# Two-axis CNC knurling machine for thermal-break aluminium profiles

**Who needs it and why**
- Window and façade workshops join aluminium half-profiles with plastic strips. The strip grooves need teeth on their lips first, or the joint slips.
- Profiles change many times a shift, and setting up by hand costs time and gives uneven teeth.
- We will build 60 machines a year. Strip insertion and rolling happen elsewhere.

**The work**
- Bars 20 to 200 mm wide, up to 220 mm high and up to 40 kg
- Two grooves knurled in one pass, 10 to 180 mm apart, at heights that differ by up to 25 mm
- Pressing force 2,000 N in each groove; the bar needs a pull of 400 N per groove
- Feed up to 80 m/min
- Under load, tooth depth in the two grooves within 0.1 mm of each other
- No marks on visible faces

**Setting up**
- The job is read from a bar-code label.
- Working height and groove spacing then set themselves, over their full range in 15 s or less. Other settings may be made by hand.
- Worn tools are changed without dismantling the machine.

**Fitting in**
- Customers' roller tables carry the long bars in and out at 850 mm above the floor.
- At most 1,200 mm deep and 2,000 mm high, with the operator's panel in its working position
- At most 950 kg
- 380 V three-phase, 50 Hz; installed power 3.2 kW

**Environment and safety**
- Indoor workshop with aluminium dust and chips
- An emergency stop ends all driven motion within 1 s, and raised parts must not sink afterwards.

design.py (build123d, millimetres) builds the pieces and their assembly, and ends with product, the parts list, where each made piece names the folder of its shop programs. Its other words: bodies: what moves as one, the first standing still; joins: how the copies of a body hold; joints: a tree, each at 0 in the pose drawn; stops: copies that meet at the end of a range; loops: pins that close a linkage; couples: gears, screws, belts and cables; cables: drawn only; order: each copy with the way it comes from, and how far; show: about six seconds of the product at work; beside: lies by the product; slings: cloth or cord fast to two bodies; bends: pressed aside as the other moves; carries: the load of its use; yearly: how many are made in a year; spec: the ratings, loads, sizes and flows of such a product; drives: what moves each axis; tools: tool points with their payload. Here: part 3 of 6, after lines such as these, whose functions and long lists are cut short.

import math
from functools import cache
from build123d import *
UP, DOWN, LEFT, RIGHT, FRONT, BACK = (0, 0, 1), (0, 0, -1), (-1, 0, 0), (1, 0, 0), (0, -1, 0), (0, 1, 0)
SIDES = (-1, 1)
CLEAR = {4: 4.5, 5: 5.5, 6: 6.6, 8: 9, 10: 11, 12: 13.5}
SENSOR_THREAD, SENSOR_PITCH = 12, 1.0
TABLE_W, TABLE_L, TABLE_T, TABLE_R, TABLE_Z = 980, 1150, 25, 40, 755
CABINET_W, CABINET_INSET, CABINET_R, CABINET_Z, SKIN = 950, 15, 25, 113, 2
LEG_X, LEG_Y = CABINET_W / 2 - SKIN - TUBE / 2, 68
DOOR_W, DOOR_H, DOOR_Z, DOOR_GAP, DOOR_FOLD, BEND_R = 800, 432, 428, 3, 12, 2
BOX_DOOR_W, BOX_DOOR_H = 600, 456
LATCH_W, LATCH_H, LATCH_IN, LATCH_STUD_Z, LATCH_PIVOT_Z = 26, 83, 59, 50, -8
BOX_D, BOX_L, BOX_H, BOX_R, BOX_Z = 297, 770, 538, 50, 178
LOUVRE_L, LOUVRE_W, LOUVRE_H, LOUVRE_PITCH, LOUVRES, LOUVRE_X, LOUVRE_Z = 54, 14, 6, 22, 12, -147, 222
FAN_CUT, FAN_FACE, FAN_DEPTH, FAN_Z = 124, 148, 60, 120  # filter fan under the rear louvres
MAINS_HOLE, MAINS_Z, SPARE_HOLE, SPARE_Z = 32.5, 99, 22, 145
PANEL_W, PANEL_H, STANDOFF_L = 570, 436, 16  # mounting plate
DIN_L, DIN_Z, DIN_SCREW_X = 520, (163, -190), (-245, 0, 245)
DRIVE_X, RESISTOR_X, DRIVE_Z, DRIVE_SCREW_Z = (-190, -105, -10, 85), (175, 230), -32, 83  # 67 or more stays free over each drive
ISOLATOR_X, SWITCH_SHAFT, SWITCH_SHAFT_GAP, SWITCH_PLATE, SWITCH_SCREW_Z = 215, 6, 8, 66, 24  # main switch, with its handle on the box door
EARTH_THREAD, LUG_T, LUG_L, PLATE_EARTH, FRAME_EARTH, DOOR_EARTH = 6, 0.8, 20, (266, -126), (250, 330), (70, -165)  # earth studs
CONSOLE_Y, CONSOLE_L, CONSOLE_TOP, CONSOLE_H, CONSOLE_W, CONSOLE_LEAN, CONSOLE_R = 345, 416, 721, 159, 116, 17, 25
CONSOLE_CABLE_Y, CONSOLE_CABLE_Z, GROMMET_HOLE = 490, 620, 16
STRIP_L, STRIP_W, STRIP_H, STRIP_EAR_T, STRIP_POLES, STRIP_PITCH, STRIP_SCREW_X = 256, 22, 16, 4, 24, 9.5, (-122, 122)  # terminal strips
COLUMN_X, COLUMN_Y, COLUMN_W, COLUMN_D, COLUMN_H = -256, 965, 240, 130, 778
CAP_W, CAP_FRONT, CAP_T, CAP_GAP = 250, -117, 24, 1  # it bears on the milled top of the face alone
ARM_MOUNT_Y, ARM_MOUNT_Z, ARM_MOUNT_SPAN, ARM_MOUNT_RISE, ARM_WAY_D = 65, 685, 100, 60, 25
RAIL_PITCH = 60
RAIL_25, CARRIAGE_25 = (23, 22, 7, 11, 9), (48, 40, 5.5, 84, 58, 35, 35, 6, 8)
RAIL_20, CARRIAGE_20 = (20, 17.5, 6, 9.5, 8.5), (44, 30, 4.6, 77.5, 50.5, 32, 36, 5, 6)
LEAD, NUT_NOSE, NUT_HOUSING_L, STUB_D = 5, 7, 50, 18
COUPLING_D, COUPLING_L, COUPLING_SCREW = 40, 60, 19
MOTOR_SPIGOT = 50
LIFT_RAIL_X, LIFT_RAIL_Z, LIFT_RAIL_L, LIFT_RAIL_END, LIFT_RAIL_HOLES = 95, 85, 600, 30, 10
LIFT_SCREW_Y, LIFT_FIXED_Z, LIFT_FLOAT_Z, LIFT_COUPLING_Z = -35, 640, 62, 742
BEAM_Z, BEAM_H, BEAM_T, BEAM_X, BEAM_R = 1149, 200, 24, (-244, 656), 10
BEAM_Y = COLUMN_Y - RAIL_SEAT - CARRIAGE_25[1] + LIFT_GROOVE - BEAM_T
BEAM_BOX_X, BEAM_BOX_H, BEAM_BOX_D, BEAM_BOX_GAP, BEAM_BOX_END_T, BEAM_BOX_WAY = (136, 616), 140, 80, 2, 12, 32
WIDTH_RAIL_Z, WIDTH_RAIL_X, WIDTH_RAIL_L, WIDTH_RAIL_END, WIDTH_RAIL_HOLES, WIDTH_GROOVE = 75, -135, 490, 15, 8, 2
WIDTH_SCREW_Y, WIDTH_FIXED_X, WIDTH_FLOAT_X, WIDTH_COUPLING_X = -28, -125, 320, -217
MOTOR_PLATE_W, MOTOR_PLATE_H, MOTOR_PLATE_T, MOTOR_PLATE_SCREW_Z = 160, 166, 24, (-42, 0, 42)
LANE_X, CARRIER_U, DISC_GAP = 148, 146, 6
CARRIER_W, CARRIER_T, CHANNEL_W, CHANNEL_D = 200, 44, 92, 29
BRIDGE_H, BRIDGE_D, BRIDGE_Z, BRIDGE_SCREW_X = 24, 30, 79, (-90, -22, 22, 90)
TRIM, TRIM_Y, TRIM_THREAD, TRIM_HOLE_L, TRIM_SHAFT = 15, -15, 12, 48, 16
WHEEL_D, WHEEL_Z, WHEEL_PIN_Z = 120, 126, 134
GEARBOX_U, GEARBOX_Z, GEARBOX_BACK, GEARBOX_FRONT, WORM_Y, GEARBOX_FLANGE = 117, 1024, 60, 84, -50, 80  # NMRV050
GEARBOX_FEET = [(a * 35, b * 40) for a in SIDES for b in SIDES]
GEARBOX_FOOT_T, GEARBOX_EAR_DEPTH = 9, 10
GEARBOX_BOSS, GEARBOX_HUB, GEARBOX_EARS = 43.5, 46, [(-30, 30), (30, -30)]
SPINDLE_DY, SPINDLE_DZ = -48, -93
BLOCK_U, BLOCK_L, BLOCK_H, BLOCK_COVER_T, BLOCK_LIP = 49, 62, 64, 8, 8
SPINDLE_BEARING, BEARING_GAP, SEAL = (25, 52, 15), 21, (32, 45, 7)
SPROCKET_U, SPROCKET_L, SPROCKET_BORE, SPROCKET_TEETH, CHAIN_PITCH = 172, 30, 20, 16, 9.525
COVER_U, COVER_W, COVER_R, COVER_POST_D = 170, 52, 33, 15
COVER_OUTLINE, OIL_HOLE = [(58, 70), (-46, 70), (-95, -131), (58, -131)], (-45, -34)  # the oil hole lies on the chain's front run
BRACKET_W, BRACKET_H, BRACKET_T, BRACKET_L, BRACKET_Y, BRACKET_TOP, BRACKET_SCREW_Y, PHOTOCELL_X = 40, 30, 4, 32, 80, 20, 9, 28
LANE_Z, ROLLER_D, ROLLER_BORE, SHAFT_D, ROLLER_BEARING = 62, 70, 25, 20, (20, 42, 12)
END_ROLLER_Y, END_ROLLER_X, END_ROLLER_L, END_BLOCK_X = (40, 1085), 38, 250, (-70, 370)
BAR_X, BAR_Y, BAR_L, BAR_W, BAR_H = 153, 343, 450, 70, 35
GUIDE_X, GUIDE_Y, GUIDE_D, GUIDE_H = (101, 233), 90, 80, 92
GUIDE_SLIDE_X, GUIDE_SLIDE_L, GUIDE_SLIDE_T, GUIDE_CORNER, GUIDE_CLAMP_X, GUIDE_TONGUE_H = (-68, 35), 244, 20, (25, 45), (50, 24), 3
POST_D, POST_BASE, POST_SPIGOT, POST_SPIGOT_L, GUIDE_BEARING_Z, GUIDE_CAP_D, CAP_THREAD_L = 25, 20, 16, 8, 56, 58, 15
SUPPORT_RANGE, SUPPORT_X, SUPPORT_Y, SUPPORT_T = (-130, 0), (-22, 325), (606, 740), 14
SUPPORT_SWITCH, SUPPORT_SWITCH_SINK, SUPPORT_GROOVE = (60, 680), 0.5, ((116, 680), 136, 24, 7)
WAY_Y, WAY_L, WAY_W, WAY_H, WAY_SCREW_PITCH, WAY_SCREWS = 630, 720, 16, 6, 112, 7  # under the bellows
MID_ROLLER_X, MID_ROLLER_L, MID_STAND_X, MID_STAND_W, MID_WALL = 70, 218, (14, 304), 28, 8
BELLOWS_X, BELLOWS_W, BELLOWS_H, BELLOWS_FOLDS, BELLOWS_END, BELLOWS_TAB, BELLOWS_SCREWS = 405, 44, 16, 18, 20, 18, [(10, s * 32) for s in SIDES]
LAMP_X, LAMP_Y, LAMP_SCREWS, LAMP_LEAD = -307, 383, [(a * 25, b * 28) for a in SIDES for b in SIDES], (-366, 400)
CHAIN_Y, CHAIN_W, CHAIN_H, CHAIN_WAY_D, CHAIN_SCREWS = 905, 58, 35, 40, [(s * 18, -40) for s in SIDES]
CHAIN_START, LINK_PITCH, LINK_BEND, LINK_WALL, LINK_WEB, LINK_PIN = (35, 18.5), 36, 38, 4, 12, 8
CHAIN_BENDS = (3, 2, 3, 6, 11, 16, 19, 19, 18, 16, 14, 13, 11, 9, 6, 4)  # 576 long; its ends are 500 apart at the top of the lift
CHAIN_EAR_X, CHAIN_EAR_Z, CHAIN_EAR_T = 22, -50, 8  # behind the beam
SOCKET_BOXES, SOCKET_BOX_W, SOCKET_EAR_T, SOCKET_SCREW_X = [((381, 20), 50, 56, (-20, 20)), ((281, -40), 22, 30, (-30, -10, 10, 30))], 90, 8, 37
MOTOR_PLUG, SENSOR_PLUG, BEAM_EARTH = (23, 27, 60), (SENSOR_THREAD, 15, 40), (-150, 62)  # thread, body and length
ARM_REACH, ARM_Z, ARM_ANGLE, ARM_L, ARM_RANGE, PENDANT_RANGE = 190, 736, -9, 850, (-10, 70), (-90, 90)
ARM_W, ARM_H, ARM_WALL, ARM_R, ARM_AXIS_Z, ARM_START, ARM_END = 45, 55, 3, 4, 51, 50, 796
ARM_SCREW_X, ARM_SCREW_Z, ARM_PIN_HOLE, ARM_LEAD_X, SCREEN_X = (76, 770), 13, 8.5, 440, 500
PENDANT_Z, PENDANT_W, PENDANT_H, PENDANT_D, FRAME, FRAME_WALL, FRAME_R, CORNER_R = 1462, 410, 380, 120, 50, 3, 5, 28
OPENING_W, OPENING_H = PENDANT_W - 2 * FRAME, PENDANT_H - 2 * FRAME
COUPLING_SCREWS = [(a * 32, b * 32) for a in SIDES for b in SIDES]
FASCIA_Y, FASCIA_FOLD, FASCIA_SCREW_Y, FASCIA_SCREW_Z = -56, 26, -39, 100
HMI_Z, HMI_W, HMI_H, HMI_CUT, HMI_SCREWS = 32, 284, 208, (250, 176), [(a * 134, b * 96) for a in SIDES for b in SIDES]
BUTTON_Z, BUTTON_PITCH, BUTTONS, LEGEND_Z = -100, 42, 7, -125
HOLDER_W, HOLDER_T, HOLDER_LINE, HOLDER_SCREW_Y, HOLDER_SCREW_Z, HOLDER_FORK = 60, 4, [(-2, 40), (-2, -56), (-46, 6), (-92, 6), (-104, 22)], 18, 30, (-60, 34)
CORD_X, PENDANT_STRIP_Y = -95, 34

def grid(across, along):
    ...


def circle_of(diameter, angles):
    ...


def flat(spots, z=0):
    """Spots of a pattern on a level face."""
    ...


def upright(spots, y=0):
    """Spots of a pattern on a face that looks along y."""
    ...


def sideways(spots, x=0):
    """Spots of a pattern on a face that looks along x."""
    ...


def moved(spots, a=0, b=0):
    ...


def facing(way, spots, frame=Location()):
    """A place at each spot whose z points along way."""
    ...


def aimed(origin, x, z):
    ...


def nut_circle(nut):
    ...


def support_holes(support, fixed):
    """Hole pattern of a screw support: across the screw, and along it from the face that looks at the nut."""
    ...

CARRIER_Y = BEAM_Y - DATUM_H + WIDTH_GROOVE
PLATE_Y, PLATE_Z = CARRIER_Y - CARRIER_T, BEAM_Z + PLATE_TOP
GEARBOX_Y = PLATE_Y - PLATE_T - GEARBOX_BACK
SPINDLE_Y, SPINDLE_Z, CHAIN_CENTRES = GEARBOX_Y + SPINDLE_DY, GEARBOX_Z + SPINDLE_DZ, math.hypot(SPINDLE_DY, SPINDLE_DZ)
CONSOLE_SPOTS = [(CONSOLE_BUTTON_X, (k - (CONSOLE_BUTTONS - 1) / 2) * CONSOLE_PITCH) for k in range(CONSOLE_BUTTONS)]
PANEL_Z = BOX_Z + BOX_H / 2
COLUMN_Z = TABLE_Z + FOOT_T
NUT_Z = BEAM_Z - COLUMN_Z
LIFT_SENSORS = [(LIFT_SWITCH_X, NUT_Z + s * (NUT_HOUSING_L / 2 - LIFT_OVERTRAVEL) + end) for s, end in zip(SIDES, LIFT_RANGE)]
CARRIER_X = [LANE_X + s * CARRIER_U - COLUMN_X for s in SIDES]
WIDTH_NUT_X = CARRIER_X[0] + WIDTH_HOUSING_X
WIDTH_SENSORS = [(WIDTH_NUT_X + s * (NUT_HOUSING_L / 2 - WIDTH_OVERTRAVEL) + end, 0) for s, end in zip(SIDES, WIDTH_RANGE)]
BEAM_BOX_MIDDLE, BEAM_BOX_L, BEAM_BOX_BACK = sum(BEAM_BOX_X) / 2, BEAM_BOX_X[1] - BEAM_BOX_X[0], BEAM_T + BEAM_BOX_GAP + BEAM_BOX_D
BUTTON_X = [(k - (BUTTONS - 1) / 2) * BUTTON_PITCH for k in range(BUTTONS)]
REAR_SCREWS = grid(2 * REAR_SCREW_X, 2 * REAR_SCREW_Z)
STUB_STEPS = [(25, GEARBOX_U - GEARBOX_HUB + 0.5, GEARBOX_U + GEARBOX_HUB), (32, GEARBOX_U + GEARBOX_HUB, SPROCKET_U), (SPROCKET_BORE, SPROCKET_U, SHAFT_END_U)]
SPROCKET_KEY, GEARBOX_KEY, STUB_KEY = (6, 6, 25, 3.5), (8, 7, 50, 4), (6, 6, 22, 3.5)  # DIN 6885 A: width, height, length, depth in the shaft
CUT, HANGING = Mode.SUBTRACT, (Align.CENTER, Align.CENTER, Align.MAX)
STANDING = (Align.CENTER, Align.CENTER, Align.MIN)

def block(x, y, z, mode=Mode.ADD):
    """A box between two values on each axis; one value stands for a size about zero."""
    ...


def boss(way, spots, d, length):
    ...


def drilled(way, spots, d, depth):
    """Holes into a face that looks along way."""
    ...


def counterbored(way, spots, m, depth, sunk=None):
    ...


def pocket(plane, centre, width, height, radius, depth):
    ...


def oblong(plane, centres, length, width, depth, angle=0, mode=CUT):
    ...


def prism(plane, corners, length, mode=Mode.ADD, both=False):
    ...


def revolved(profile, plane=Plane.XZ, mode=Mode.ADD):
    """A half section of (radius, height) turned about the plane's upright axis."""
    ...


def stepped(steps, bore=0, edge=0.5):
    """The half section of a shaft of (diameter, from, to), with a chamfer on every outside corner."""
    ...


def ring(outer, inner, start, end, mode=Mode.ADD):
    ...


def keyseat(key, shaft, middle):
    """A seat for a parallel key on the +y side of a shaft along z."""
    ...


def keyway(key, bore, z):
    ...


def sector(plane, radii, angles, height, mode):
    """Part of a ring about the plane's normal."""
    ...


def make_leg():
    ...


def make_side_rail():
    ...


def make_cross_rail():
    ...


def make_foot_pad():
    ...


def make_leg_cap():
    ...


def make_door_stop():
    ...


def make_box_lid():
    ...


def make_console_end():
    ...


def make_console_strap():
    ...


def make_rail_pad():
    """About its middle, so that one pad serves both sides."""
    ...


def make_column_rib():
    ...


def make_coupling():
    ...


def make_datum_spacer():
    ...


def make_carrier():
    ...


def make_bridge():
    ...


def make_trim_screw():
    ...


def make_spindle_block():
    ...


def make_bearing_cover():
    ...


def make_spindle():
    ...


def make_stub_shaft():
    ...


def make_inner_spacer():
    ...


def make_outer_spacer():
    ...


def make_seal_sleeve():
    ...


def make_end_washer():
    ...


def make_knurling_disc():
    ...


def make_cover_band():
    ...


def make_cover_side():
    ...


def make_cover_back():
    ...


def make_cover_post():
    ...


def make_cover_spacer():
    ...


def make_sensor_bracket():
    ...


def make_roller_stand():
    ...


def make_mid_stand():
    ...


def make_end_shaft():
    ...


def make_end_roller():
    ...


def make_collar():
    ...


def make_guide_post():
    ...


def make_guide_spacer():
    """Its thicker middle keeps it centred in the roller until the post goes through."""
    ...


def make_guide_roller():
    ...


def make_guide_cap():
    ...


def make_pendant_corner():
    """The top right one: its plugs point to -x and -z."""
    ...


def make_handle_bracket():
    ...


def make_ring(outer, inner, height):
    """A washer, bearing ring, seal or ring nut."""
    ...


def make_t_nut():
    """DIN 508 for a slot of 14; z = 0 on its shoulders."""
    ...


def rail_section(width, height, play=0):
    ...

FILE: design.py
def make_rail(rail, length, end, holes):
    width, height, hole, sink, depth = rail
    spots = [(0, -height, end + k * RAIL_PITCH) for k in range(holes)]
    with BuildPart() as part:
        prism(Plane.XY, rail_section(width, height), length)
        drilled(FRONT, spots, hole, height)
        drilled(FRONT, spots, sink, depth)
    return part.part


def make_carriage(rail, carriage):
    width, height, gap, length, steel, across, along, m, depth = carriage
    with BuildPart() as part:
        block(width, (-height, -gap), steel)
        block(width - 1, (1 - height, -gap), length)  # end caps with wipers
        prism(Plane.XY, rail_section(*rail[:2], 0.02), length / 2, CUT, both=True)
        drilled(FRONT, upright(grid(across, along), -height), m, depth)
    return part.part


def make_ball_screw(nut, support, length, end):
    """The thread runs from z = 0 down over length; the fixed journal and the drive stub, up to end, stand above it."""
    r, journal, short = nut[0] / 2, support[6] / 2, support[8]
    grooves = [(r - depth, -length + 4 + k * LEAD + z) for k in range(int((length - 6) / LEAD)) for depth, z in ((0, 0), (1.4, 1.5), (0, 3))]
    with BuildPart() as screw:
        revolved([(0, -length - short), (journal - 1, -length - short), (journal, 1 - length - short), (journal, -length), (r, -length), *grooves, (r, 0),
                  (journal, 0), (journal, end - COUPLING_L / 2 - 1), (STUB_D / 2, end - COUPLING_L / 2 - 1), (STUB_D / 2, end - 2), (STUB_D / 2 - 1, end - 1), (0, end - 1)])
        keyseat(STUB_KEY, STUB_D, end - COUPLING_L / 4)
    return screw.part


def make_ball_nut(nut):
    screw, body, flange, thick, flats, _, m, length = nut
    with BuildPart() as part:
        ring(flange, screw + 0.1, -thick, 0)
        block(flange, flats, (-thick, 0), Mode.INTERSECT)
        ring(body - 0.02, screw + 0.1, 0, length)
        ring(screw + 6, screw + 0.1, -thick - NUT_NOSE, -thick)
        drilled(UP, flat(nut_circle(nut)), CLEAR[m], thick)
    return part.part


def make_support(support, fixed):
    """The housing with its outer rings and seals; z = 0 is the face that looks at the nut."""
    width, height, centre, _, _, m, journal, long, short = support
    z = (0, long) if fixed else (-short, 0)
    with BuildPart() as housing:
        block(width, (centre - height, centre), z)
        if fixed:
            block(2 * (height - centre), 2 * (height - centre), (long, long + journal / 2))
            drilled(FRONT, [(0, centre - height, long / 2)], 6, 3)  # plugged grease port
        drilled(UP, [(0, 0, 2 * long)], journal + 9.1, 4 * long)
        ring(journal + 18.1, 0, z[0] + 4.95, z[1] - 4.95, CUT)
        counterbored(FRONT, upright(support_holes(support, fixed), centre - height), m, height)
    return housing.part


def make_support_bearing(support, fixed):
    """The inner rings and collars of a support."""
    journal, long, short = support[6:]
    z = (0, long + journal / 2 + 1) if fixed else (-short, 0)
    with BuildPart() as inner:
        ring(journal + 9, journal, *z)
        ring(journal + 18, journal, z[0] + 5, (long if fixed else 0) - 5)
    return inner.part


def finned(plane, core, outer, count, length):
    with BuildSketch(plane) as section:
        Circle(core / 2)
        with PolarLocations((core + outer) / 4 - 1, count):
            Rectangle((outer - core) / 2 + 2, 3)
    extrude(section.sketch, length)


def cowl(plane, profile, grille):
    """A fan cowl from its half section, with a ring of air slots in its end."""
    revolved([(0, profile[0][1]), *profile, (0, profile[-1][1])], plane)
    with BuildSketch(Plane(plane.origin + plane.y_dir * profile[-1][1], plane.x_dir, plane.y_dir)) as slots:
        with PolarLocations(0.3 * grille, 16):
            Rectangle(0.3 * grille, 4)
    extrude(slots.sketch, -4, mode=CUT)


# Axis gearmotors: flange width, height and thickness, offset of the motor, then diameter and top of gear case, finned frame and cowl
LIFT_MOTOR, WIDTH_MOTOR = (196, 164, 12, 18, 164, 102, 152, 243, 160, 312), (152, 152, 14, 0, 142, 84, 130, 209, 136, 275)
MOTOR_BOX_W, MOTOR_BOX_H, MOTOR_BOX_Z = 88, 62, 170


def make_gearmotor(sizes, bolts, plate):
    """plate: where round the frame its rating plate lies, in degrees from +x."""
    width, height, thick, offset, case, case_top, frame, frame_top, hood, top = sizes
    with BuildPart() as motor:
        block((-width / 2 + offset / 6, width / 2 + offset / 6), height, (0, thick))
        chamfer(motor.edges().filter_by(Axis.Z), 8)
        boss(DOWN, [(0, 0, 0)], MOTOR_SPIGOT - 0.04, 5)
        axis = Plane((offset, 0, 0), RIGHT, FRONT)
        revolved([(0, thick), (case / 2 - 1, thick), (case / 2 - 1, case_top - 8), (case / 2, case_top - 8), (case / 2, case_top - 2), (case / 2 - 3, case_top), (0, case_top)], axis)
        finned(Plane((offset, 0, case_top)), frame - 16, frame, 36, frame_top - case_top)
        sector(Plane((offset, 0, case_top + 2)), (frame / 2 - 3, frame / 2 + 0.6), (plate - 20, plate + 20), frame_top - case_top - 4, Mode.ADD)
        cowl(axis, [(hood / 2, frame_top), (hood / 2, top - 34), (hood / 2 - 2, top - 32), (hood / 2 - 3, top - 20), (hood / 2 - 8, top - 8), (hood / 2 - 18, top)], hood - 40)
        block((offset - 30, offset + 30), (0, frame / 2 + 8), (MOTOR_BOX_Z - 30, MOTOR_BOX_Z + 30))
        with BuildSketch(Plane((offset, frame / 2 + 6, MOTOR_BOX_Z), RIGHT, BACK)):
            RectangleRounded(MOTOR_BOX_W, MOTOR_BOX_W, 10)
        extrude(amount=MOTOR_BOX_H - 6)
        chamfer(motor.faces().sort_by(Axis.Y)[-1].edges(), 5)
        boss(LEFT, [(offset - case / 2 + 4, 0, 0.6 * case_top)], 18, 8)  # oil plug
        boss(LEFT, [(offset - hood / 2 + 3, s * 14, frame_top + 16) for s in SIDES], 8, 4)  # cowl screws
        drilled(RIGHT, [(offset + MOTOR_BOX_W / 2, frame / 2 + 32, MOTOR_BOX_Z + s * 16) for s in SIDES], 16, 20)
        drilled(DOWN, [(0, 0, -5)], STUB_D + 2.1, 45)
        drilled(UP, flat(bolts, thick), CLEAR[8], thick)
    return motor.part


def make_motor_shaft(reach):
    """The output shaft of a gearmotor, down to the middle of its coupling."""
    with BuildPart() as shaft:
        revolved(stepped([(STUB_D, 1 - reach, COUPLING_L / 2 + 1 - reach), (STUB_D + 2, COUPLING_L / 2 + 1 - reach, 40)]))
        keyseat(STUB_KEY, STUB_D, COUPLING_L / 4 - reach)
    return shaft.part


# Worm gearmotors: NMRV050 about its output axis, with an IEC 80 B14 motor about its flange
TERMINAL_BOX, TERMINAL_Z, TERMINAL_Y = 106, 74, -122
GLAND_Y, GLAND_Z = -95, (50, 93)

@cache
def make_worm_gearbox():
    with BuildPart() as case:
        block(72, (10 - GEARBOX_FRONT, GEARBOX_BACK - 6), 112)
        fillet(case.edges().filter_by(Axis.X), 10)
        for x, z in GEARBOX_FEET:
            for y in ((-GEARBOX_FRONT, 22 - GEARBOX_FRONT), (GEARBOX_BACK - 22, GEARBOX_BACK)):
                block((x - 7.5, x + 7.5), y, (0.75 * z, 1.5 * z))
            block((x - 4.5, x + 4.5), (-GEARBOX_FRONT, 5 - GEARBOX_FRONT), (1.2 * z, 1.42 * z), CUT)
        for x in (-36, -18, -9, 0, 9, 18, 36):
            block((x - 1.5, x + 1.5), (3 - GEARBOX_FRONT, 12 - GEARBOX_FRONT), (-50, 50 if x else 10))
        for z in SIDES:
            block(60, (2 - GEARBOX_FRONT, 22 - GEARBOX_FRONT), (z * 50, z * 56))
        boss(FRONT, [(0, 12 - GEARBOX_FRONT, 21)], 15, 11)  # oil plug
        boss(RIGHT, [(-GEARBOX_BOSS, 0, 0)], 102, 2 * GEARBOX_BOSS)
        boss(UP, [(0, WORM_Y, 50)], 62, GEARBOX_FLANGE - 50)
        boss(DOWN, [(0, WORM_Y, GEARBOX_FLANGE)], 120, 9)
        drilled(RIGHT, [(16, 0, 0)], 88, 32)
        drilled(RIGHT, [(GEARBOX_BOSS, 0, 0)], 40.1, 2 * GEARBOX_BOSS)
        drilled(UP, [(0, WORM_Y, 32)], 32, 64)
        drilled(UP, [(0, WORM_Y, GEARBOX_FLANGE)], 20.1, GEARBOX_FLANGE + 50)
        for x, z in GEARBOX_FEET:
            block((x - 8, x + 8), (GEARBOX_BACK - 22, GEARBOX_BACK - GEARBOX_FOOT_T), (z - 6.7, z + 6.7), CUT)
        for way, y in ((FRONT, -GEARBOX_FRONT), (BACK, GEARBOX_BACK)):
            drilled(way, upright(GEARBOX_FEET, y), 8.5, GEARBOX_FOOT_T)
        for way in (LEFT, RIGHT):
            drilled(way, sideways(GEARBOX_EARS, way[0] * GEARBOX_BOSS), 8, GEARBOX_EAR_DEPTH)
    return case.part


@cache
def make_worm_wheel():
    with BuildPart() as wheel:
        revolved(stepped([(40, -GEARBOX_HUB, -12), (76, -12, 12), (40, 12, GEARBOX_HUB)], STUB_STEPS[0][0]))
        for s in SIDES:
            ring(56, 40, s * 12, s * 15.95)
        keyway(GEARBOX_KEY, STUB_STEPS[0][0], 2 * GEARBOX_HUB)
    return wheel.part


@cache
def make_worm():
    with BuildPart() as worm:
        thread = [(r, -24 + 6 * k + z) for k in range(8) for r, z in ((9, 0), (11.5, 2), (11.5, 4))]
        revolved([(0, -49), (10, -49), (10, -31.95), (14, -31.95), (14, -28), (9, -28), *thread, (9, 24), (9, 28), (14, 28), (14, 31.95), (10, 31.95), (10, GEARBOX_FLANGE), (0, GEARBOX_FLANGE)])
    return worm.part


def make_spindle_motor(side):
    with BuildPart() as motor:
        revolved([(0, 0), (60, 0), (60, 7), (66, 10), (72, 20), (72, 26), (0, 26)])
        finned(Plane.XY.offset(26), 128, 152, 48, 140)
        for a in SIDES:
            for b in SIDES:
                block((a * 44, a * 60), (b * 30, b * 56), (22, 166))  # foot pads
        cowl(Plane.XZ, [(80, 166), (80, 182), (77, 186), (77, 230), (70, 241), (57, 251)], 104)
        block(14, (-79, -60), (148, 166))
        boss(FRONT, [(0, -78, 174)], 8, 4.5)
        block(84, (-82, -50), (TERMINAL_Z - 42, TERMINAL_Z + 42))
        with BuildSketch(Plane((0, TERMINAL_Y + 3, TERMINAL_Z), RIGHT, FRONT)):
            RectangleRounded(TERMINAL_BOX, TERMINAL_BOX, 7)
        extrude(amount=-41)
        with BuildSketch(Plane((0, TERMINAL_Y + 3, TERMINAL_Z), RIGHT, FRONT)):
            Rectangle(TERMINAL_BOX - 10, TERMINAL_BOX - 10)
            chamfer(vertices(), 13)
        extrude(amount=3, taper=30)
        boss(FRONT, upright(moved(grid(91, 91), 0, TERMINAL_Z), TERMINAL_Y + 3), 7, 2.5)
        drilled((-side, 0, 0), [(-side * TERMINAL_BOX / 2, GLAND_Y, GLAND_Z[side > 0])], 16, 20)
        drilled(DOWN, [(0, 0, 0)], 20.1, 230)
        ring(69, 0, 49.9, 140.1, CUT)
        ring(136, 0, 196, 232, CUT)
    return motor.part


@cache
def make_spindle_rotor():
    with BuildPart() as rotor:
        revolved([(0, 0), (10, 0), (10, 50), (34, 50), (34, 140), (10, 140), (10, 222), (62, 222), (62, 226), (0, 226)])
        with Locations((0, 0, 202)), PolarLocations(36, 8):
            Box(52, 2, 20, align=STANDING)  # fan
    return rotor.part


@cache
def make_shaft_cap():
    with BuildPart() as cap:
        revolved([(0, 19), (26, 19), (31, 15), (33, 0), (30.5, 0), (29, 14), (25, 17), (0, 17)])
        for y, z in GEARBOX_EARS:
            oblong(Plane.XY.offset(4), [(0.94 * y, 0.94 * z)], 21, 16, 4, -45, Mode.ADD)
        drilled(UP, flat(GEARBOX_EARS, 4), CLEAR[8], 4)
    return cap.part


SPROCKET_R = CHAIN_PITCH / 2 / math.sin(math.pi / SPROCKET_TEETH)
TOOTH_W, CHAIN_ROLLER, CHAIN_INSIDE, CHAIN_ROWS = 5.2, 6.35, 5.72, 10.24


@cache
def make_sprocket():
    with BuildPart() as sprocket:
        with BuildSketch(Plane.XY.offset(SPROCKET_L), Plane.XY.offset(SPROCKET_L - CHAIN_ROWS)):
            Circle(SPROCKET_R + 2.4)
            with PolarLocations(SPROCKET_R, SPROCKET_TEETH):
                Circle(CHAIN_ROLLER / 2 + 0.05, mode=CUT)
                Polygon((-1.2, -3), (3, -4.7), (3, 4.7), (-1.2, 3), align=None, mode=CUT)
        extrude(amount=-TOOTH_W)
        boss(UP, [(0, 0, 0)], 39, SPROCKET_L)
        drilled(DOWN, [(0, 0, 0)], SPROCKET_BORE, SPROCKET_L)
        keyway(SPROCKET_KEY, SPROCKET_BORE, (0, SPROCKET_L))
    return sprocket.part


@cache
def make_roller_chain():
    run = round(CHAIN_CENTRES / CHAIN_PITCH)
    wrap = circle_of(2 * SPROCKET_R, [k * 360 / SPROCKET_TEETH for k in range(SPROCKET_TEETH // 2 + 1)])
    rollers = [(x, -y) for x, y in wrap] + moved(wrap, 0, CHAIN_CENTRES) + [(s * SPROCKET_R, k * CHAIN_CENTRES / run) for s in SIDES for k in range(1, run)]
    with BuildPart() as chain:
        for z in (-CHAIN_ROWS, 0, CHAIN_ROWS):
            with BuildSketch(Plane.XY.offset(z)), Locations((0, CHAIN_CENTRES / 2)):
                SlotCenterToCenter(CHAIN_CENTRES, 2 * SPROCKET_R + 8.2, rotation=90)
                SlotCenterToCenter(CHAIN_CENTRES, 2 * SPROCKET_R - 8.2, rotation=90, mode=CUT)
            extrude(amount=(CHAIN_ROWS - CHAIN_INSIDE) / 2, both=True)
        boss(UP, flat(rollers, -CHAIN_ROWS), CHAIN_ROLLER, 2 * CHAIN_ROWS)
    return chain.part


@cache
def make_handwheel():
    r = WHEEL_D / 2
    with BuildPart() as wheel:
        revolved([(TRIM_SHAFT / 2, 0), (13, 0), (13, 12), (r - 12, 23), (r, 24), (r, 41), (r - 3, 44), (r - 11, 44), (r - 15, 31), (16, 28), (TRIM_SHAFT / 2, 28)])
        with Locations((0, 0, 22)), PolarLocations(r + 7, 12):
            Cylinder(10, 24, align=STANDING, mode=CUT)
        drilled(FRONT, [(0, -13, WHEEL_PIN_Z - WHEEL_Z)], 5, 26)
    return wheel.part


@cache
def make_trim_collar():
    with BuildPart() as collar:
        ring(28, TRIM_SHAFT, 0, 12)
        drilled(FRONT, [(0, -14, 6)], 6, 14)
    return collar.part


# Cable chain, bellows and sockets


def chain_fork(y, z):
    """The outer laps of a cable chain's joint, with the holes."""
    for s in SIDES:
        drilled((s, 0, 0), [(s * (CHAIN_W / 2 - LINK_WALL / 2 + 0.1), y, z)], CHAIN_H + 0.4, LINK_WALL / 2 + 0.1)
        boss((-s, 0, 0), [(s * CHAIN_W / 2, y, z)], CHAIN_H, LINK_WALL / 2 - 0.1)
        drilled((s, 0, 0), [(s * CHAIN_W / 2, y, z)], LINK_PIN + 0.2, LINK_WALL)


def chain_tongue(y, z):
    """The inner laps of a cable chain's joint, with the pins."""
    for s in SIDES:
        drilled((s, 0, 0), [(s * CHAIN_W / 2, y, z)], CHAIN_H + 0.4, LINK_WALL / 2 + 0.1)
        for d, length in ((CHAIN_H, LINK_WALL / 2 - 0.1), (LINK_PIN, LINK_WALL)):
            boss((s, 0, 0), [(s * (CHAIN_W / 2 - LINK_WALL), y, z)], d, length)


def make_chain_link():
    web = (LINK_WEB, LINK_PITCH - LINK_WEB)
    with BuildPart() as part:
        block(CHAIN_W, web, CHAIN_H)
        block(CHAIN_W - 2 * LINK_WALL, web, CHAIN_H - 2 * LINK_WALL, CUT)
        chain_fork(0, 0)
        chain_tongue(LINK_PITCH, 0)
    return part.part


def make_chain_foot():
    """The chain's fixed end, about the cable way under it."""
    (y, z), inner = CHAIN_START, CHAIN_W - 2 * LINK_WALL
    with BuildPart() as foot:
        block(CHAIN_W, (-30, y - LINK_WEB), (0, z + CHAIN_H / 2))
        block(inner, (-26, y), (0, z + CHAIN_H / 2 - LINK_WALL), CUT)
        for x in (-14, 0, 14):
            block((x - 4, x + 4), (-30, -26), (8, CHAIN_H - 8), CUT)
        chain_tongue(y, z)
        block(CHAIN_W, (-50, -30), (0, 3))
        drilled(UP, flat(CHAIN_SCREWS, 3), CLEAR[6], 3)
    return foot.part


def make_chain_head(y, z):
    """The chain's moving end on the back of the beam, with its holes at y and z."""
    with BuildPart() as head:
        block(CHAIN_W, (0, y - LINK_WEB), (z, z + 24))
        block(CHAIN_W - 2 * LINK_WALL, (0, y), (z, z + 24), CUT)
        block(CHAIN_W, (0, CHAIN_EAR_T), (z - 10, CHAIN_EAR_Z + 8))
        chain_fork(y, z)
        drilled(FRONT, [(s * CHAIN_EAR_X, 0, CHAIN_EAR_Z) for s in SIDES], CLEAR[5], CHAIN_EAR_T)
    return head.part


def make_bellows(length, depth):
    """Lies along +x from its flange on the table to its raised end, whose tab lies on the slide; depth is that of its folds as it stands."""
    start, end, wall = BELLOWS_END, length - BELLOWS_END, 1
    folds = [(start + (end - start) * k / (2 * BELLOWS_FOLDS), BELLOWS_H - depth * (k % 2)) for k in range(2 * BELLOWS_FOLDS + 1)]
    with BuildPart() as bellows:
        prism(Plane.XZ, [(start - 4, 0), (end, 0), *folds[::-1], (start - 4, 4)], BELLOWS_W / 2, both=True)
        prism(Plane.XZ, [(end, 0), (length, 0), (length, SUPPORT_T + 4), (end + 4, BELLOWS_H + 10), (end, BELLOWS_H + 10)], BELLOWS_W / 2 + 2, both=True)
        block((0, start), 80, (0, 4))
        block((length, length + BELLOWS_TAB), WAY_W, (SUPPORT_T, SUPPORT_T + 4))
        block((start + wall, length), BELLOWS_W - 2 * wall, (0, BELLOWS_H - depth - wall), CUT)
        block((end + 2, length - 2), BELLOWS_W, (0, SUPPORT_T + 2), CUT)
        drilled(UP, flat(BELLOWS_SCREWS, 4) + [(length + BELLOWS_TAB / 2, 0, SUPPORT_T + 4)], CLEAR[6], 4)
    return bellows.part


def socket_box(k):
    _, depth, height, _ = SOCKET_BOXES[k]
    with BuildPart() as box:
        block(SOCKET_BOX_W, (0, depth), height)
        fillet(box.edges().filter_by(Axis.Y), 3)
        counterbored(BACK, [(s * SOCKET_SCREW_X, depth, 0) for s in SIDES], 5, depth, depth - SOCKET_EAR_T)
    return box.part


def sockets(k):
    _, depth, height, row = SOCKET_BOXES[k]
    return [(x, depth / 2, height / 2) for x in row]


def make_motor_sockets():
    with BuildPart() as box:
        add(socket_box(0))
        boss(UP, sockets(0), MOTOR_PLUG[0], 12)
    return box.part


def make_sensor_sockets():
    with BuildPart() as box:
        add(socket_box(1))
        drilled(UP, sockets(1), SENSOR_PLUG[0], 9)
    return box.part


@cache
def make_plug(m, body, length):
    """A round plug, whose coupling screws over a socket of 23 or into one of 12; pins and key are left out."""
    with BuildPart() as plug:
        revolved([(0, 0), (body / 2, 0), (body / 2, 0.3 * length), (0.44 * body, 0.34 * length), (0.44 * body, 0.8 * length), (0.3 * body, length), (0, length)])
        if m == SENSOR_THREAD:
            boss(DOWN, [(0, 0, 0)], m, 7)
        else:
            drilled(DOWN, [(0, 0, 0)], m, 14)
    return plug.part


# Work lamp, about its foot; it leans in the plane y = 0
LAMP_PIVOT, LAMP_ELBOW, LAMP_SOCKET, LAMP_NECK, LAMP_KNUCKLE = (0, 22), (43, 224), (18, 276), (125, 523), (150, 565)
LAMP_D, LAMP_L = 106, 113
LAMP_HEAD = Plane((266, 0, 558), (-0.88, 0, -0.475), (0.475, 0, -0.88))


def link(start, end, width, depth):
    with BuildSketch(Plane.XZ) as outline:
        SlotCenterPoint(tuple((a + b) / 2 for a, b in zip(start, end)), end, width)
    extrude(outline.sketch, depth / 2, both=True)


def make_lamp_arm():
    with BuildPart() as arm:
        block(64, 70, (0, 5))
        link(LAMP_PIVOT, LAMP_ELBOW, 34, 30)
        link((-12, 52), (2, 104), 18, 22)
        link(LAMP_ELBOW, LAMP_SOCKET, 22, 24)
        boss(Vector(LAMP_NECK[0] - LAMP_SOCKET[0], 0, LAMP_NECK[1] - LAMP_SOCKET[1]), upright([(LAMP_SOCKET[0] - 6, LAMP_SOCKET[1] - 14)]), 26, 26)
        block(30, 34, (0, 20))
        drilled(UP, flat(LAMP_SCREWS, 5), CLEAR[6], 5)
    return arm.part


@cache
def make_lamp_knob():
    with BuildPart() as knob:
        revolved([(0, 0), (13, 0), (13, 5), (10, 8), (5, 8), (5, 10), (0, 10)])
    return knob.part


def make_lamp_head():
    with BuildPart() as head:
        with BuildSketch(LAMP_HEAD):
            Circle(LAMP_D / 2)
            with PolarLocations(LAMP_D / 2, 12, 15):
                Rectangle(4, 3, mode=CUT)
        extrude(amount=3 - LAMP_L)
        boss(-LAMP_HEAD.z_dir, [LAMP_HEAD.origin], LAMP_D - 8, LAMP_L + 2)
    return head.part


def make_lamp_yoke():
    with BuildPart() as yoke:
        boss(FRONT, upright([LAMP_KNUCKLE], 15), 52, 30)
        link(LAMP_KNUCKLE, LAMP_NECK, 22, 22)
        link(LAMP_KNUCKLE, (192, 588), 18, 20)
        boss(FRONT, upright([(181, 582)], -10), 9, 3)  # screw head
        drilled(LAMP_HEAD.z_dir, [LAMP_HEAD.origin], LAMP_D, LAMP_L)
    return yoke.part


def make_lamp_grip():
    with BuildPart() as grip:
        prism(Plane.XZ, [(256, 676), (279, 660), (286, 667), (273, 690), (280, 695), (328, 642), (306, 610), (292, 606)], 8, both=True)
        drilled(LAMP_HEAD.z_dir, [LAMP_HEAD.origin], LAMP_D, LAMP_L + 10)
    return grip.part


def make_lamp_tube():
    way = Vector(LAMP_NECK[0] - LAMP_SOCKET[0], 0, LAMP_NECK[1] - LAMP_SOCKET[1])
    with BuildPart() as tube:
        boss(way, upright([LAMP_SOCKET]), 16, way.length)
        add([make_lamp_arm(), make_lamp_yoke()], mode=CUT)
    return tube.part


# Support arm system, 55 x 45: each swivel has a friction ring and a stop lug
SWIVEL_LUG, SOCKET_W = 10, 64


def socket_screws(x):
    """Two screws, which seat on the socket and pin the tube through holes in its wall."""
    return [(x, SOCKET_W / 2, ARM_AXIS_Z + s * ARM_SCREW_Z) for s in SIDES]


def arm_socket(x, depth, screws):
    """The seat of the arm's tube, from x over depth, with the threads of its screws."""
    pocket(Plane((x, 0, ARM_AXIS_Z), BACK, (-math.copysign(1, depth), 0, 0)), (0, 0), ARM_W, ARM_H, ARM_R, abs(depth))
    drilled(BACK, socket_screws(screws), 8, 10)


def make_wall_joint():
    wall, rise = COLUMN_W / 2 - ARM_REACH, ARM_MOUNT_Z - ARM_Z
    with BuildPart() as joint:
        block((wall, wall + 12), COLUMN_D, (rise - 45, rise + 45))
        block((wall, 0), 56, (rise - 45, rise + 40))
        revolved([(0, rise - 45), (42, rise - 45), (42, -16), (44, -16), (44, 0), (0, 0)])
        drilled(UP, [(0, 0, 0)], 60.1, 16)
        drilled(UP, [(0, 0, 0)], 52, 20 - rise)
        block((wall, 0), 30, (rise - 15, rise + 22), CUT)
        sector(Plane.XY.offset(-8), (29, 36.2), (ARM_ANGLE + ARM_RANGE[0] - SWIVEL_LUG, ARM_ANGLE + ARM_RANGE[1] + SWIVEL_LUG), 5.1, CUT)
        drilled(RIGHT, sideways(moved(grid(ARM_MOUNT_SPAN, ARM_MOUNT_RISE), 0, rise), wall + 12), CLEAR[8], 12)
    return joint.part


def make_wall_joint_head():
    with BuildPart() as head:
        revolved([(0, -15), (30, -15), (30, 0), (45, 0), (45, 86), (43, 88), (0, 88)])
        with BuildSketch(Plane((18, 0, ARM_AXIS_Z), BACK, RIGHT)):
            RectangleRounded(SOCKET_W, 73, 6)
        extrude(amount=83)
        sector(Plane.XY.offset(-8), (29, 36), (-SWIVEL_LUG, SWIVEL_LUG), 5, Mode.ADD)
        drilled(DOWN, [(0, 0, -15)], 52, 88)
        block((0, ARM_START), ARM_W - 8, (ARM_AXIS_Z - 24, ARM_AXIS_Z + 22), CUT)
        arm_socket(101, ARM_START - 101, ARM_SCREW_X[0])
    return head.part


def make_elbow():
    mouth, neck = ARM_END - 52, PENDANT_Z + 26 - COLUMN_Z - ARM_Z
    with BuildPart() as elbow:
        prism(Plane.XZ, [(mouth, 12), (ARM_L + 50, 12), (ARM_L + 50, 32), (ARM_L - 4, 86), (mouth, 86)], SOCKET_W / 2, both=True)
        fillet(elbow.edges().filter_by(Axis.Y, reverse=True).filter_by(lambda e: e.center().X > mouth + 1 and e.center().Z > 13), 5)
        revolved([(0, neck - 12), (35, neck - 12), (35, neck), (56, neck), (56, -14), (54, -12), (54, 12), (30, 30), (0, 30)], Plane((ARM_L, 0, 0), RIGHT, FRONT))
        sector(Plane((ARM_L, 0, neck - 9)), (34, 40), (-SWIVEL_LUG - ARM_ANGLE, SWIVEL_LUG - ARM_ANGLE), 5, Mode.ADD)
        drilled(DOWN, [(ARM_L, 0, neck - 12)], 44, 76 - neck)
        block((ARM_END, ARM_L), ARM_W - 8, (ARM_AXIS_Z - 24, ARM_AXIS_Z + 13), CUT)
        arm_socket(mouth, ARM_END - mouth, ARM_SCREW_X[1])
    return elbow.part


def make_pendant_flange():
    with BuildPart() as flange:
        revolved([(22, 0), (56, 0), (56, 12), (55, 13), (56, 14), (56, 26), (35.05, 26), (35.05, 13.9), (22, 13.9)])
        sector(Plane.XY.offset(17), (34, 40.2), (PENDANT_RANGE[0] - SWIVEL_LUG, PENDANT_RANGE[1] + SWIVEL_LUG), 5.1, CUT)
        drilled(DOWN, flat(COUPLING_SCREWS), 6, 13)
    return flange.part


# Controls
HMI_GLASS, SCREEN, SCREEN_GLASS, SCREEN_Z, SCREEN_Y, SCREEN_CLAMP_X = (197, 148), (246, 178), (203, 131), 159, -52, 22
SCREEN_T, STAND_PLATE_T, SCREEN_SCREWS = 26, 5, grid(75, 75)  # VESA 75


def make_touchscreen():
    with BuildPart() as hmi:
        with BuildSketch(Plane.XZ):
            RectangleRounded(HMI_W, HMI_H, 5)
        extrude(amount=8)
        chamfer(hmi.faces().sort_by(Axis.Y)[0].edges(), 2)
        block(HMI_CUT[0] - 2, (0, 38), HMI_CUT[1] - 2)
        block(HMI_GLASS[0], (-8, -5), HMI_GLASS[1], CUT)
        drilled(FRONT, [(HMI_W / 2 - 14, -8, -8)], 4, 1)
        drilled(BACK, upright(HMI_SCREWS), 4, 7)
    return hmi.part


def make_glass(size):
    with BuildPart() as glass:
        block(size[0] - 2, (-2, 0), size[1] - 2)
    return glass.part


@cache
def make_button(kind):
    """A 22 mm panel unit on its panel's face."""
    head = {"push": [(14.5, 0), (14.5, 9), (12, 10), (12, 11.5), (0, 12)], "lamp": [(14.5, 0), (14.5, 7), (12, 12), (7, 15), (0, 16)],
            "pilot": [(13, 0), (13, 1), (8, 2), (8, 7), (5, 10), (0, 11)], "selector": [(14.5, 0), (14.5, 9), (12, 11), (0, 11)],
            "mushroom": [(14.5, 0), (14.5, 9), (9, 10), (9, 17), (19, 18), (19, 26), (14, 30), (0, 32)]}[kind]
    with BuildPart() as button:
        revolved([(0, -42), (10, -42), (10, -16), (11, -16), (11, 0), *head])
        if kind == "selector":
            with Locations((0, 0, 11)):
                Box(24, 6, 12, rotation=(0, 0, 45), align=STANDING)
    return button.part


@cache
def make_legend_plate():
    with BuildPart() as plate:
        block(24, (-0.8, 0), 10)
    return plate.part


def make_scanner():
    """Its head rests on z = 0 and points to +x."""
    with BuildPart() as scanner:
        for x, width, low, high in ((-93, 40, 16, 38), (-84, 52, 0, 45), (-52, 58, 0, 48), (-30, 62, 7, 44), (-7, 66, 9, 38)):
            with BuildSketch(Plane((x, 0, (low + high) / 2), BACK, RIGHT)):
                RectangleRounded(width, high - low, 7)
        loft(ruled=True)
        for x, z, long, wide in ((-74, 10, 14, 14), (-76, -4, 15, 15), (-84, -30, 19, 16), (-96, -68, 19, 16), (-95, -82, 21, 16), (-76, -104, 9, 10)):
            with BuildSketch(Plane((x, 0, z))):
                Ellipse(long, wide)
        loft(ruled=True)
        boss((-0.2, 0, -1), [(-103, 0, -80)], 9, 26)
        pocket(Plane((-7, 0, 23.5), BACK, RIGHT), (0, 0), 52, 17, 3, 3)
    return scanner.part


def make_info_screen():
    with BuildPart() as screen:
        with BuildSketch(Plane.XZ):
            RectangleRounded(*SCREEN, 8)
        extrude(amount=-SCREEN_T)
        chamfer(screen.faces().sort_by(Axis.Y)[0].edges(), 3)
        block(SCREEN_GLASS[0], (0, 3), SCREEN_GLASS[1], CUT)
        drilled(BACK, upright(SCREEN_SCREWS, SCREEN_T), 4, 9)
    return screen.part


def make_screen_clamp():
    """About the middle of the arm's tube; it carries the aerial too."""
    top, back, rise = ARM_H / 2, SCREEN_Y + SCREEN_T, SCREEN_Z - ARM_AXIS_Z
    with BuildPart() as clamp:
        prism(Plane.YZ, [(-20, top), (ARM_W / 2, top), (ARM_W / 2, -top - 13), (-14, -top - 13), (-14, -top - 21), (31, -top - 21), (31, top + 8), (-20, top + 8)], 24, both=True)
        block((-24, 8), (back, back + 10), (top + 2, rise + 50))
        block((-68, 50), (back, back + STAND_PLATE_T), (rise - 48, rise + 60))
        drilled(FRONT, upright(moved(SCREEN_SCREWS, -SCREEN_CLAMP_X, rise), back), CLEAR[4], STAND_PLATE_T)
        revolved([(0, rise + 40), (5, rise + 40), (5, rise + 110), (3.5, rise + 184), (0, rise + 186)], Plane((42, back + 5.5, 0), RIGHT, FRONT))
        drilled(DOWN, [(0, 0, -top - 21)], 8, 8)
    return clamp.part


def make_clamp_knob():
    with BuildPart() as knob:
        revolved([(0, 0), (4, 0), (4, -36), (9, -36), (9, -43), (29, -44), (27, -53), (8, -57), (0, -57)])
        with Locations((0, 0, -58)), PolarLocations(35, 5, 54):
            Cylinder(14, 16, align=STANDING, mode=CUT)
    return knob.part


# Switchgear: place on its rail, width, height and depth
DIN_UNITS = {"isolator": (ISOLATOR_X, 54, 82, 70), "breaker": (155, 54, 82, 72), "contactor": (95, 45, 78, 88), "safety relay": (50, 23, 100, 112),
             "brake relay": (20, 16, 80, 70), "supply": (-25, 40, 110, 112), "plc": (-135, 150, 90, 86), "terminals": (-20, 300, 50, 48), "earth bar": (190, 70, 46, 38)}


def make_din_rail():
    with BuildPart() as rail:
        half = [(0, 13.5), (-6.5, 13.5), (-6.5, 17.5), (-7.5, 17.5), (-7.5, 12.5), (-1, 12.5)]  # EN 60715, 35 x 7.5
        prism(Plane.YZ, half + [(y, -z) for y, z in half[::-1]], DIN_L / 2, both=True)
        drilled(BACK, [(x, 0, 0) for x in DIN_SCREW_X], CLEAR[4], 1)
    return rail.part


def make_din_unit(name):
    _, width, height, depth = DIN_UNITS[name]
    poles = max(int(width / 15), 1)
    with BuildPart() as unit:
        block(width, (14 - depth, -4.5), height)
        block(width, (-depth, -10), height - 28)
        block(width, (-7.5, -6.5), 35, CUT)
        block(width, (-6.5, -4.5), 33.6, CUT)
        drilled(FRONT, [((k + 0.5) * width / poles - width / 2, 14 - depth, s * (height / 2 - 7)) for k in range(poles) for s in SIDES], 6, 5)
    return unit.part


@cache
def make_barrier_strip():
    with BuildPart() as terminals:
        block(STRIP_L, STRIP_W, (0, STRIP_EAR_T))
        block(STRIP_POLES * STRIP_PITCH + 2, STRIP_W, (0, STRIP_H))
        with Locations((0, 0, STRIP_H)), GridLocations(STRIP_PITCH, 0, STRIP_POLES, 1):
            Box(STRIP_PITCH - 2, STRIP_W, STRIP_H / 2, align=HANGING, mode=CUT)
        drilled(UP, [(x, 0, STRIP_EAR_T) for x in STRIP_SCREW_X], CLEAR[4], STRIP_EAR_T)
    return terminals.part


@cache
def make_earth_lug():
    with BuildPart() as lug:
        ring(11, 0, 0, LUG_T)
        block(4.5, (0, LUG_L / 2), (0, LUG_T))
        block(4.5, (LUG_L / 2 - 1, LUG_L), (0, 4.5))
        drilled(UP, [(0, 0, LUG_T)], 6.4, LUG_T)
    return lug.part


@cache
def make_drive(width):
    with BuildPart() as drive:
        block(width, (-4, 0), 2 * DRIVE_SCREW_Z + 14)
        block(width, (-134, 0), 2 * DRIVE_SCREW_Z - 20)
        for k in range(-2, 3):
            block((10 * k - 3, 10 * k + 3), (-30, -5), 2 * DRIVE_SCREW_Z - 20, CUT)  # heat sink
        pocket(Plane.XZ.offset(134), (0, 35), width - 16, 44, 3, 2)
        drilled(BACK, [(0, 0, s * DRIVE_SCREW_Z) for s in SIDES], CLEAR[4], 4)
    return drive.part


def make_braking_resistor():
    with BuildPart() as resistor:
        block(40, (-4, 0), 2 * DRIVE_SCREW_Z + 14)
        block(40, (-20, 0), 2 * DRIVE_SCREW_Z - 20)
        drilled(BACK, [(0, 0, s * DRIVE_SCREW_Z) for s in SIDES], CLEAR[4], 4)
    return resistor.part


def make_isolator_shaft():
    with BuildPart() as shaft:
        block(SWITCH_SHAFT, (-DIN_UNITS["isolator"][3], STANDOFF_L + SKIN + SWITCH_SHAFT_GAP - BOX_D), SWITCH_SHAFT)
    return shaft.part


def make_isolator_handle():
    """On the door's face. Its boss takes the shaft's end, and keeps the door shut while the switch is on; the catch is left out."""
    with BuildPart() as handle:
        block(SWITCH_PLATE, SWITCH_PLATE, (0, 4))
        fillet(handle.edges().filter_by(Axis.Z), 6)
        boss(UP, [(0, 0, 4)], 38, 12)
        oblong(Plane.XY.offset(32), [(0, 0)], 56, 14, 16, mode=Mode.ADD)
        drilled(FRONT, [(x, -7, 24) for x in (-18, 18)], 8, 14)  # for padlocks
        boss(DOWN, [(0, 0, 0)], 22, 22)
        drilled(DOWN, [(0, 0, -22)], SWITCH_SHAFT + 5, 16)
        drilled(UP, [(0, s * SWITCH_SCREW_Z, 4) for s in SIDES], CLEAR[4], 4)
    return handle.part


def make_mains_plug():
    with BuildPart() as plug:
        revolved([(0, 0), (12, 0), (24, 30), (28, 34), (28, 100), (25, 100), (25, 135), (22, 135), (22, 104), (0, 104)], Plane((0, 0, 28), RIGHT, UP))
        boss(BACK, upright(moved(circle_of(26, range(18, 360, 72)), 0, 28), 104), 5, 28)
    return plug.part


# Where the assemblies stand
TABLE, COLUMN, BEAM = Pos(0, 0, TABLE_Z), Pos(COLUMN_X, COLUMN_Y, COLUMN_Z), Pos(COLUMN_X, BEAM_Y, BEAM_Z)
BOX, CONSOLE = Pos(-CABINET_W / 2, TABLE_L / 2, BOX_Z), Pos(CABINET_W / 2, CONSOLE_Y, CONSOLE_TOP)
DOORS = [(Pos(-DOOR_W / 2, CABINET_INSET, DOOR_Z), DOOR_W), (aimed((-CABINET_W / 2 - BOX_D, (TABLE_L + BOX_DOOR_W) / 2, PANEL_Z), FRONT, UP), BOX_DOOR_W)]
LATCHES = [frame * Pos(width - LATCH_IN, 0, 0) for frame, width in DOORS]
PANEL = aimed((-CABINET_W / 2 - STANDOFF_L, TABLE_L / 2, PANEL_Z), FRONT, UP)
CARRIERS = [Pos(COLUMN_X + x, CARRIER_Y, BEAM_Z) for x in CARRIER_X]
PLATES = [Pos(COLUMN_X + x, PLATE_Y, PLATE_Z) for x in CARRIER_X]
TRIMS = [carrier * Pos(0, TRIM_Y - CARRIER_T, BRIDGE_Z) for carrier in CARRIERS]
GEARBOXES = [Pos(LANE_X + s * GEARBOX_U, GEARBOX_Y, GEARBOX_Z) for s in SIDES]
MOTORS = [gearbox * Pos(0, WORM_Y, GEARBOX_FLANGE) for gearbox in GEARBOXES]
SPINDLES = [aimed((LANE_X, SPINDLE_Y, SPINDLE_Z), (0, -s * SPINDLE_DZ, s * SPINDLE_DY), (s, 0, 0)) for s in SIDES]
OUTPUTS = [spindle * Pos(0, CHAIN_CENTRES, 0) for spindle in SPINDLES]
BLOCKS = [aimed((LANE_X + s * BLOCK_U, SPINDLE_Y, SPINDLE_Z), (0, 0, -s), (s, 0, 0)) for s in SIDES]
BRACKETS = [Pos(LANE_X + s * BLOCK_U, SPINDLE_Y + BRACKET_Y, SPINDLE_Z + BRACKET_TOP) * Rot(0, 0, 90 + 90 * s) for s in SIDES]
LIFT, LIFT_NUT = COLUMN * Pos(0, LIFT_SCREW_Y, 0), COLUMN * Pos(0, LIFT_SCREW_Y, NUT_Z)
WIDTH, WIDTH_NUT = BEAM * aimed((0, WIDTH_SCREW_Y, 0), UP, LEFT), BEAM * aimed((WIDTH_NUT_X, WIDTH_SCREW_Y, 0), DOWN, RIGHT)
LIFT_FLANGE, WIDTH_FLANGE = COLUMN_H + CAP_T, MOTOR_PLATE_T - BEAM_X[0]
LIFT_MOTOR_AT, WIDTH_MOTOR_AT = LIFT * Pos(0, 0, LIFT_FLANGE), WIDTH * Pos(0, 0, WIDTH_FLANGE) * Rot(0, 0, 90)
COUPLINGS = [LIFT * Pos(0, 0, LIFT_COUPLING_Z), WIDTH * Pos(0, 0, -WIDTH_COUPLING_X)]
WALL_JOINT = COLUMN * Pos(ARM_REACH, ARM_MOUNT_Y, ARM_Z)
ARM = WALL_JOINT * Rot(0, 0, ARM_ANGLE)
PENDANT = ARM * Pos(ARM_L, 0, PENDANT_Z - COLUMN_Z - ARM_Z) * Rot(0, 0, -ARM_ANGLE)
FACE = PENDANT * Pos(0, 0, -PENDANT_H / 2)
FASCIA, HOLDER = FACE * Pos(0, FASCIA_Y, 0), FACE * Pos(-PENDANT_W / 2, 0, 0)
CORNERS = [FACE * Pos(a * (PENDANT_W - FRAME) / 2, 0, b * (PENDANT_H - FRAME) / 2) * Rot(0, 90 * k, 0) for k, (a, b) in enumerate(((1, 1), (1, -1), (-1, -1), (-1, 1)))]
LAMP = TABLE * Pos(LAMP_X, LAMP_Y, 0)
*END_ROLLERS, MID = (aimed((x, y, TABLE_Z + LANE_Z), BACK, RIGHT) for x, y in [*((END_ROLLER_X, y) for y in END_ROLLER_Y), (MID_ROLLER_X, SPINDLE_Y)])
LYING_BEARINGS = [frame * Pos(0, 0, z) for frame in END_ROLLERS for z in (0, END_ROLLER_L - ROLLER_BEARING[2])]
COLLARS = [*(place for frame in END_ROLLERS for place in (frame * Rot(0, 180, 0), frame * Pos(0, 0, END_ROLLER_L))), MID * Rot(0, 180, 0)]
MID_STANDS = [TABLE * Pos(x, SPINDLE_Y, 0) * Rot(0, 0, 180 * k) for k, x in enumerate(MID_STAND_X)]
BELLOWS = [TABLE * Pos(s * BELLOWS_X, WAY_Y, 0) * Rot(0, 0, 90 + 90 * s) for s in SIDES]
GUIDES = [TABLE * Pos(x, BAR_Y, BAR_H) * Rot(0, 0, 180 * k) for k, x in enumerate(GUIDE_X)]
GUIDE_CLAMPS = [guide * Pos(x, 0, 0) for guide, x in zip(GUIDES, GUIDE_CLAMP_X)]
POSTS = [guide * Pos(0, s * GUIDE_Y, GUIDE_SLIDE_T) for guide in GUIDES for s in SIDES]
POST_BEARINGS = [post * Pos(0, 0, POST_BASE + z) for post in POSTS for z in (0, GUIDE_BEARING_Z)]
BUTTON_AT = facing(FRONT, [(x, 0, BUTTON_Z) for x in BUTTON_X], FASCIA)
CONSOLE_AT = facing(UP, flat(CONSOLE_SPOTS), CONSOLE)
MAINS_AT, SPARE_AT = (BOX * aimed((LOUVRE_X, -BOX_L / 2, z), RIGHT, FRONT) for z in (MAINS_Z, SPARE_Z))
FAN = BOX * aimed((LOUVRE_X, BOX_L / 2, FAN_Z), LEFT, BACK)
MAINS_BORES, MOTOR_LEAD_D, LAMP_LEAD_D = ((-6.5, 11), (5.5, 12)), 9, 5

MOTOR_GLANDS = [facing((-s, 0, 0), [(-s * TERMINAL_BOX / 2, GLAND_Y, z)], motor)[0] for s, z, motor in zip(SIDES, GLAND_Z, MOTORS)]
AXIS_GLANDS = [place for at, m in ((LIFT_MOTOR_AT, LIFT_MOTOR), (WIDTH_MOTOR_AT, WIDTH_MOTOR))
               for place in facing(RIGHT, [(m[3] + MOTOR_BOX_W / 2, m[6] / 2 + 32, MOTOR_BOX_Z - s * 16) for s in SIDES], at)]
STRIPS = [aimed((CABINET_W / 2, CONSOLE_Y, CONSOLE_CABLE_Z), BACK, RIGHT), FACE * Pos(0, PENDANT_STRIP_Y, -OPENING_H / 2)]
EARTHS = [PANEL * aimed(upright([PLATE_EARTH])[0], LEFT, FRONT), aimed(sideways([FRAME_EARTH], -CABINET_W / 2)[0], BACK, LEFT),
          DOORS[1][0] * aimed(upright([DOOR_EARTH], SKIN)[0], RIGHT, BACK), BEAM * aimed(upright([BEAM_EARTH], BEAM_T)[0], RIGHT, BACK)]
FASCIA_NUTS = [place for s in SIDES for place in facing((-s, 0, 0), [(s * OPENING_W / 2, FASCIA_SCREW_Y, z * FASCIA_SCREW_Z) for z in SIDES], FACE)]
REAR_NUTS = facing(BACK, upright(REAR_SCREWS, PENDANT_D / 2), FACE)
HOLDER_NUTS = facing(LEFT, [(0, s * HOLDER_SCREW_Y, HOLDER_SCREW_Z) for s in SIDES], HOLDER)
STRIP_NUTS = [facing(UP, [(x, 0, 0) for x in STRIP_SCREW_X], frame) for frame in STRIPS]
SWITCHES = facing(BACK, upright(LIFT_SENSORS), COLUMN), facing(BACK, upright(WIDTH_SENSORS), BEAM), facing(DOWN, flat([SUPPORT_SWITCH], -SUPPORT_SWITCH_SINK), TABLE)
LIFT_SWITCH_L, WIDTH_SWITCH_L, SUPPORT_SWITCH_L, PHOTOCELL_L = 40, 25, 40, 45
CHAIN_PINS = [TABLE * Pos(-LEG_X, CHAIN_Y, 0) * Pos(0, *CHAIN_START)]
for bend in CHAIN_BENDS:
    CHAIN_PINS.append(CHAIN_PINS[-1] * Rot(bend, 0, 0) * Pos(0, LINK_PITCH, 0))
LINKS, CHAIN_HEAD = [pin * Rot(bend, 0, 0) for pin, bend in zip(CHAIN_PINS, CHAIN_BENDS)], Pos(-LEG_X, BEAM_Y + BEAM_T, BEAM_Z)
BEAM_TUBE = BEAM * Pos(0, BEAM_BOX_BACK - BEAM_BOX_D / 2, 0)
SOCKET_BOX_AT = [BEAM * Pos(x, BEAM_BOX_BACK, z) for (x, z), *_ in SOCKET_BOXES]
MOTOR_PLUGS, SENSOR_PLUGS = (facing(UP, sockets(k), frame) for k, frame in enumerate(SOCKET_BOX_AT))
OIL_PLUGS = [facing((s, 0, 0), sideways([OIL_HOLE], s * (COVER_U + COVER_W - GEARBOX_U)), frame)[0] for s, frame in zip(SIDES, GEARBOXES)]
TURNED_OVER = Rot(180, 0, 0)


def up(frames, *heights):
    """Places along the z of each frame."""
    return [frame * Pos(0, 0, z) for frame in frames for z in heights]


def on_each(frames, way, spots):
    return [place for frame in frames for place in facing(way, spots, frame)]


def handed(spots, side):
    return [(side * x, z) for x, z in spots]


if __name__ == "__main__":
    leg, side_rail, cross_rail, foot_pad, leg_cap = make_leg(), make_side_rail(), make_cross_rail(), make_foot_pad(), make_leg_cap()
    door_stop, box_lid, console_end, console_strap, din_rail = make_door_stop(), make_box_lid(), make_console_end(), make_console_strap(), make_din_rail()
    rib, coupling, datum_spacer, carrier, bridge, trim_screw = make_column_rib(), make_coupling(), make_datum_spacer(), make_carrier(), make_bridge(), make_trim_screw()
    spindle_block, bearing_cover, spindle, stub_shaft, disc = make_spindle_block(), make_bearing_cover(), make_spindle(), make_stub_shaft(), make_knurling_disc()
    inner_spacer, outer_spacer, seal_sleeve, end_washer = make_inner_spacer(), make_outer_spacer(), make_seal_sleeve(), make_end_washer()
    cover_band, cover_side, cover_back, cover_post, cover_spacer = make_cover_band(), make_cover_side(), make_cover_back(), make_cover_post(), make_cover_spacer()
    roller_stand, mid_stand, end_shaft, end_roller, collar = make_roller_stand(), make_mid_stand(), make_end_shaft(), make_end_roller(), make_collar()
    guide_post, guide_roller, guide_cap, t_nut = make_guide_post(), make_guide_roller(), make_guide_cap(), make_t_nut()
    rail_pad, guide_spacer, corner, handle_bracket, sensor_bracket = make_rail_pad(), make_guide_spacer(), make_pendant_corner(), make_handle_bracket(), make_sensor_bracket()
    lift_rail, lift_carriage = make_rail(RAIL_25, LIFT_RAIL_L, LIFT_RAIL_END, LIFT_RAIL_HOLES), make_carriage(RAIL_25, CARRIAGE_25)
    width_rail, width_carriage = make_rail(RAIL_20, WIDTH_RAIL_L, WIDTH_RAIL_END, WIDTH_RAIL_HOLES), make_carriage(RAIL_20, CARRIAGE_20)
    roller_inner, roller_outer = make_ring(27, SHAFT_D, ROLLER_BEARING[2]), make_ring(ROLLER_BEARING[1], 27.2, ROLLER_BEARING[2])
    spindle_inner, spindle_outer = make_ring(33.6, SPINDLE_BEARING[0], SPINDLE_BEARING[2]), make_ring(SPINDLE_BEARING[1], 33.8, SPINDLE_BEARING[2])
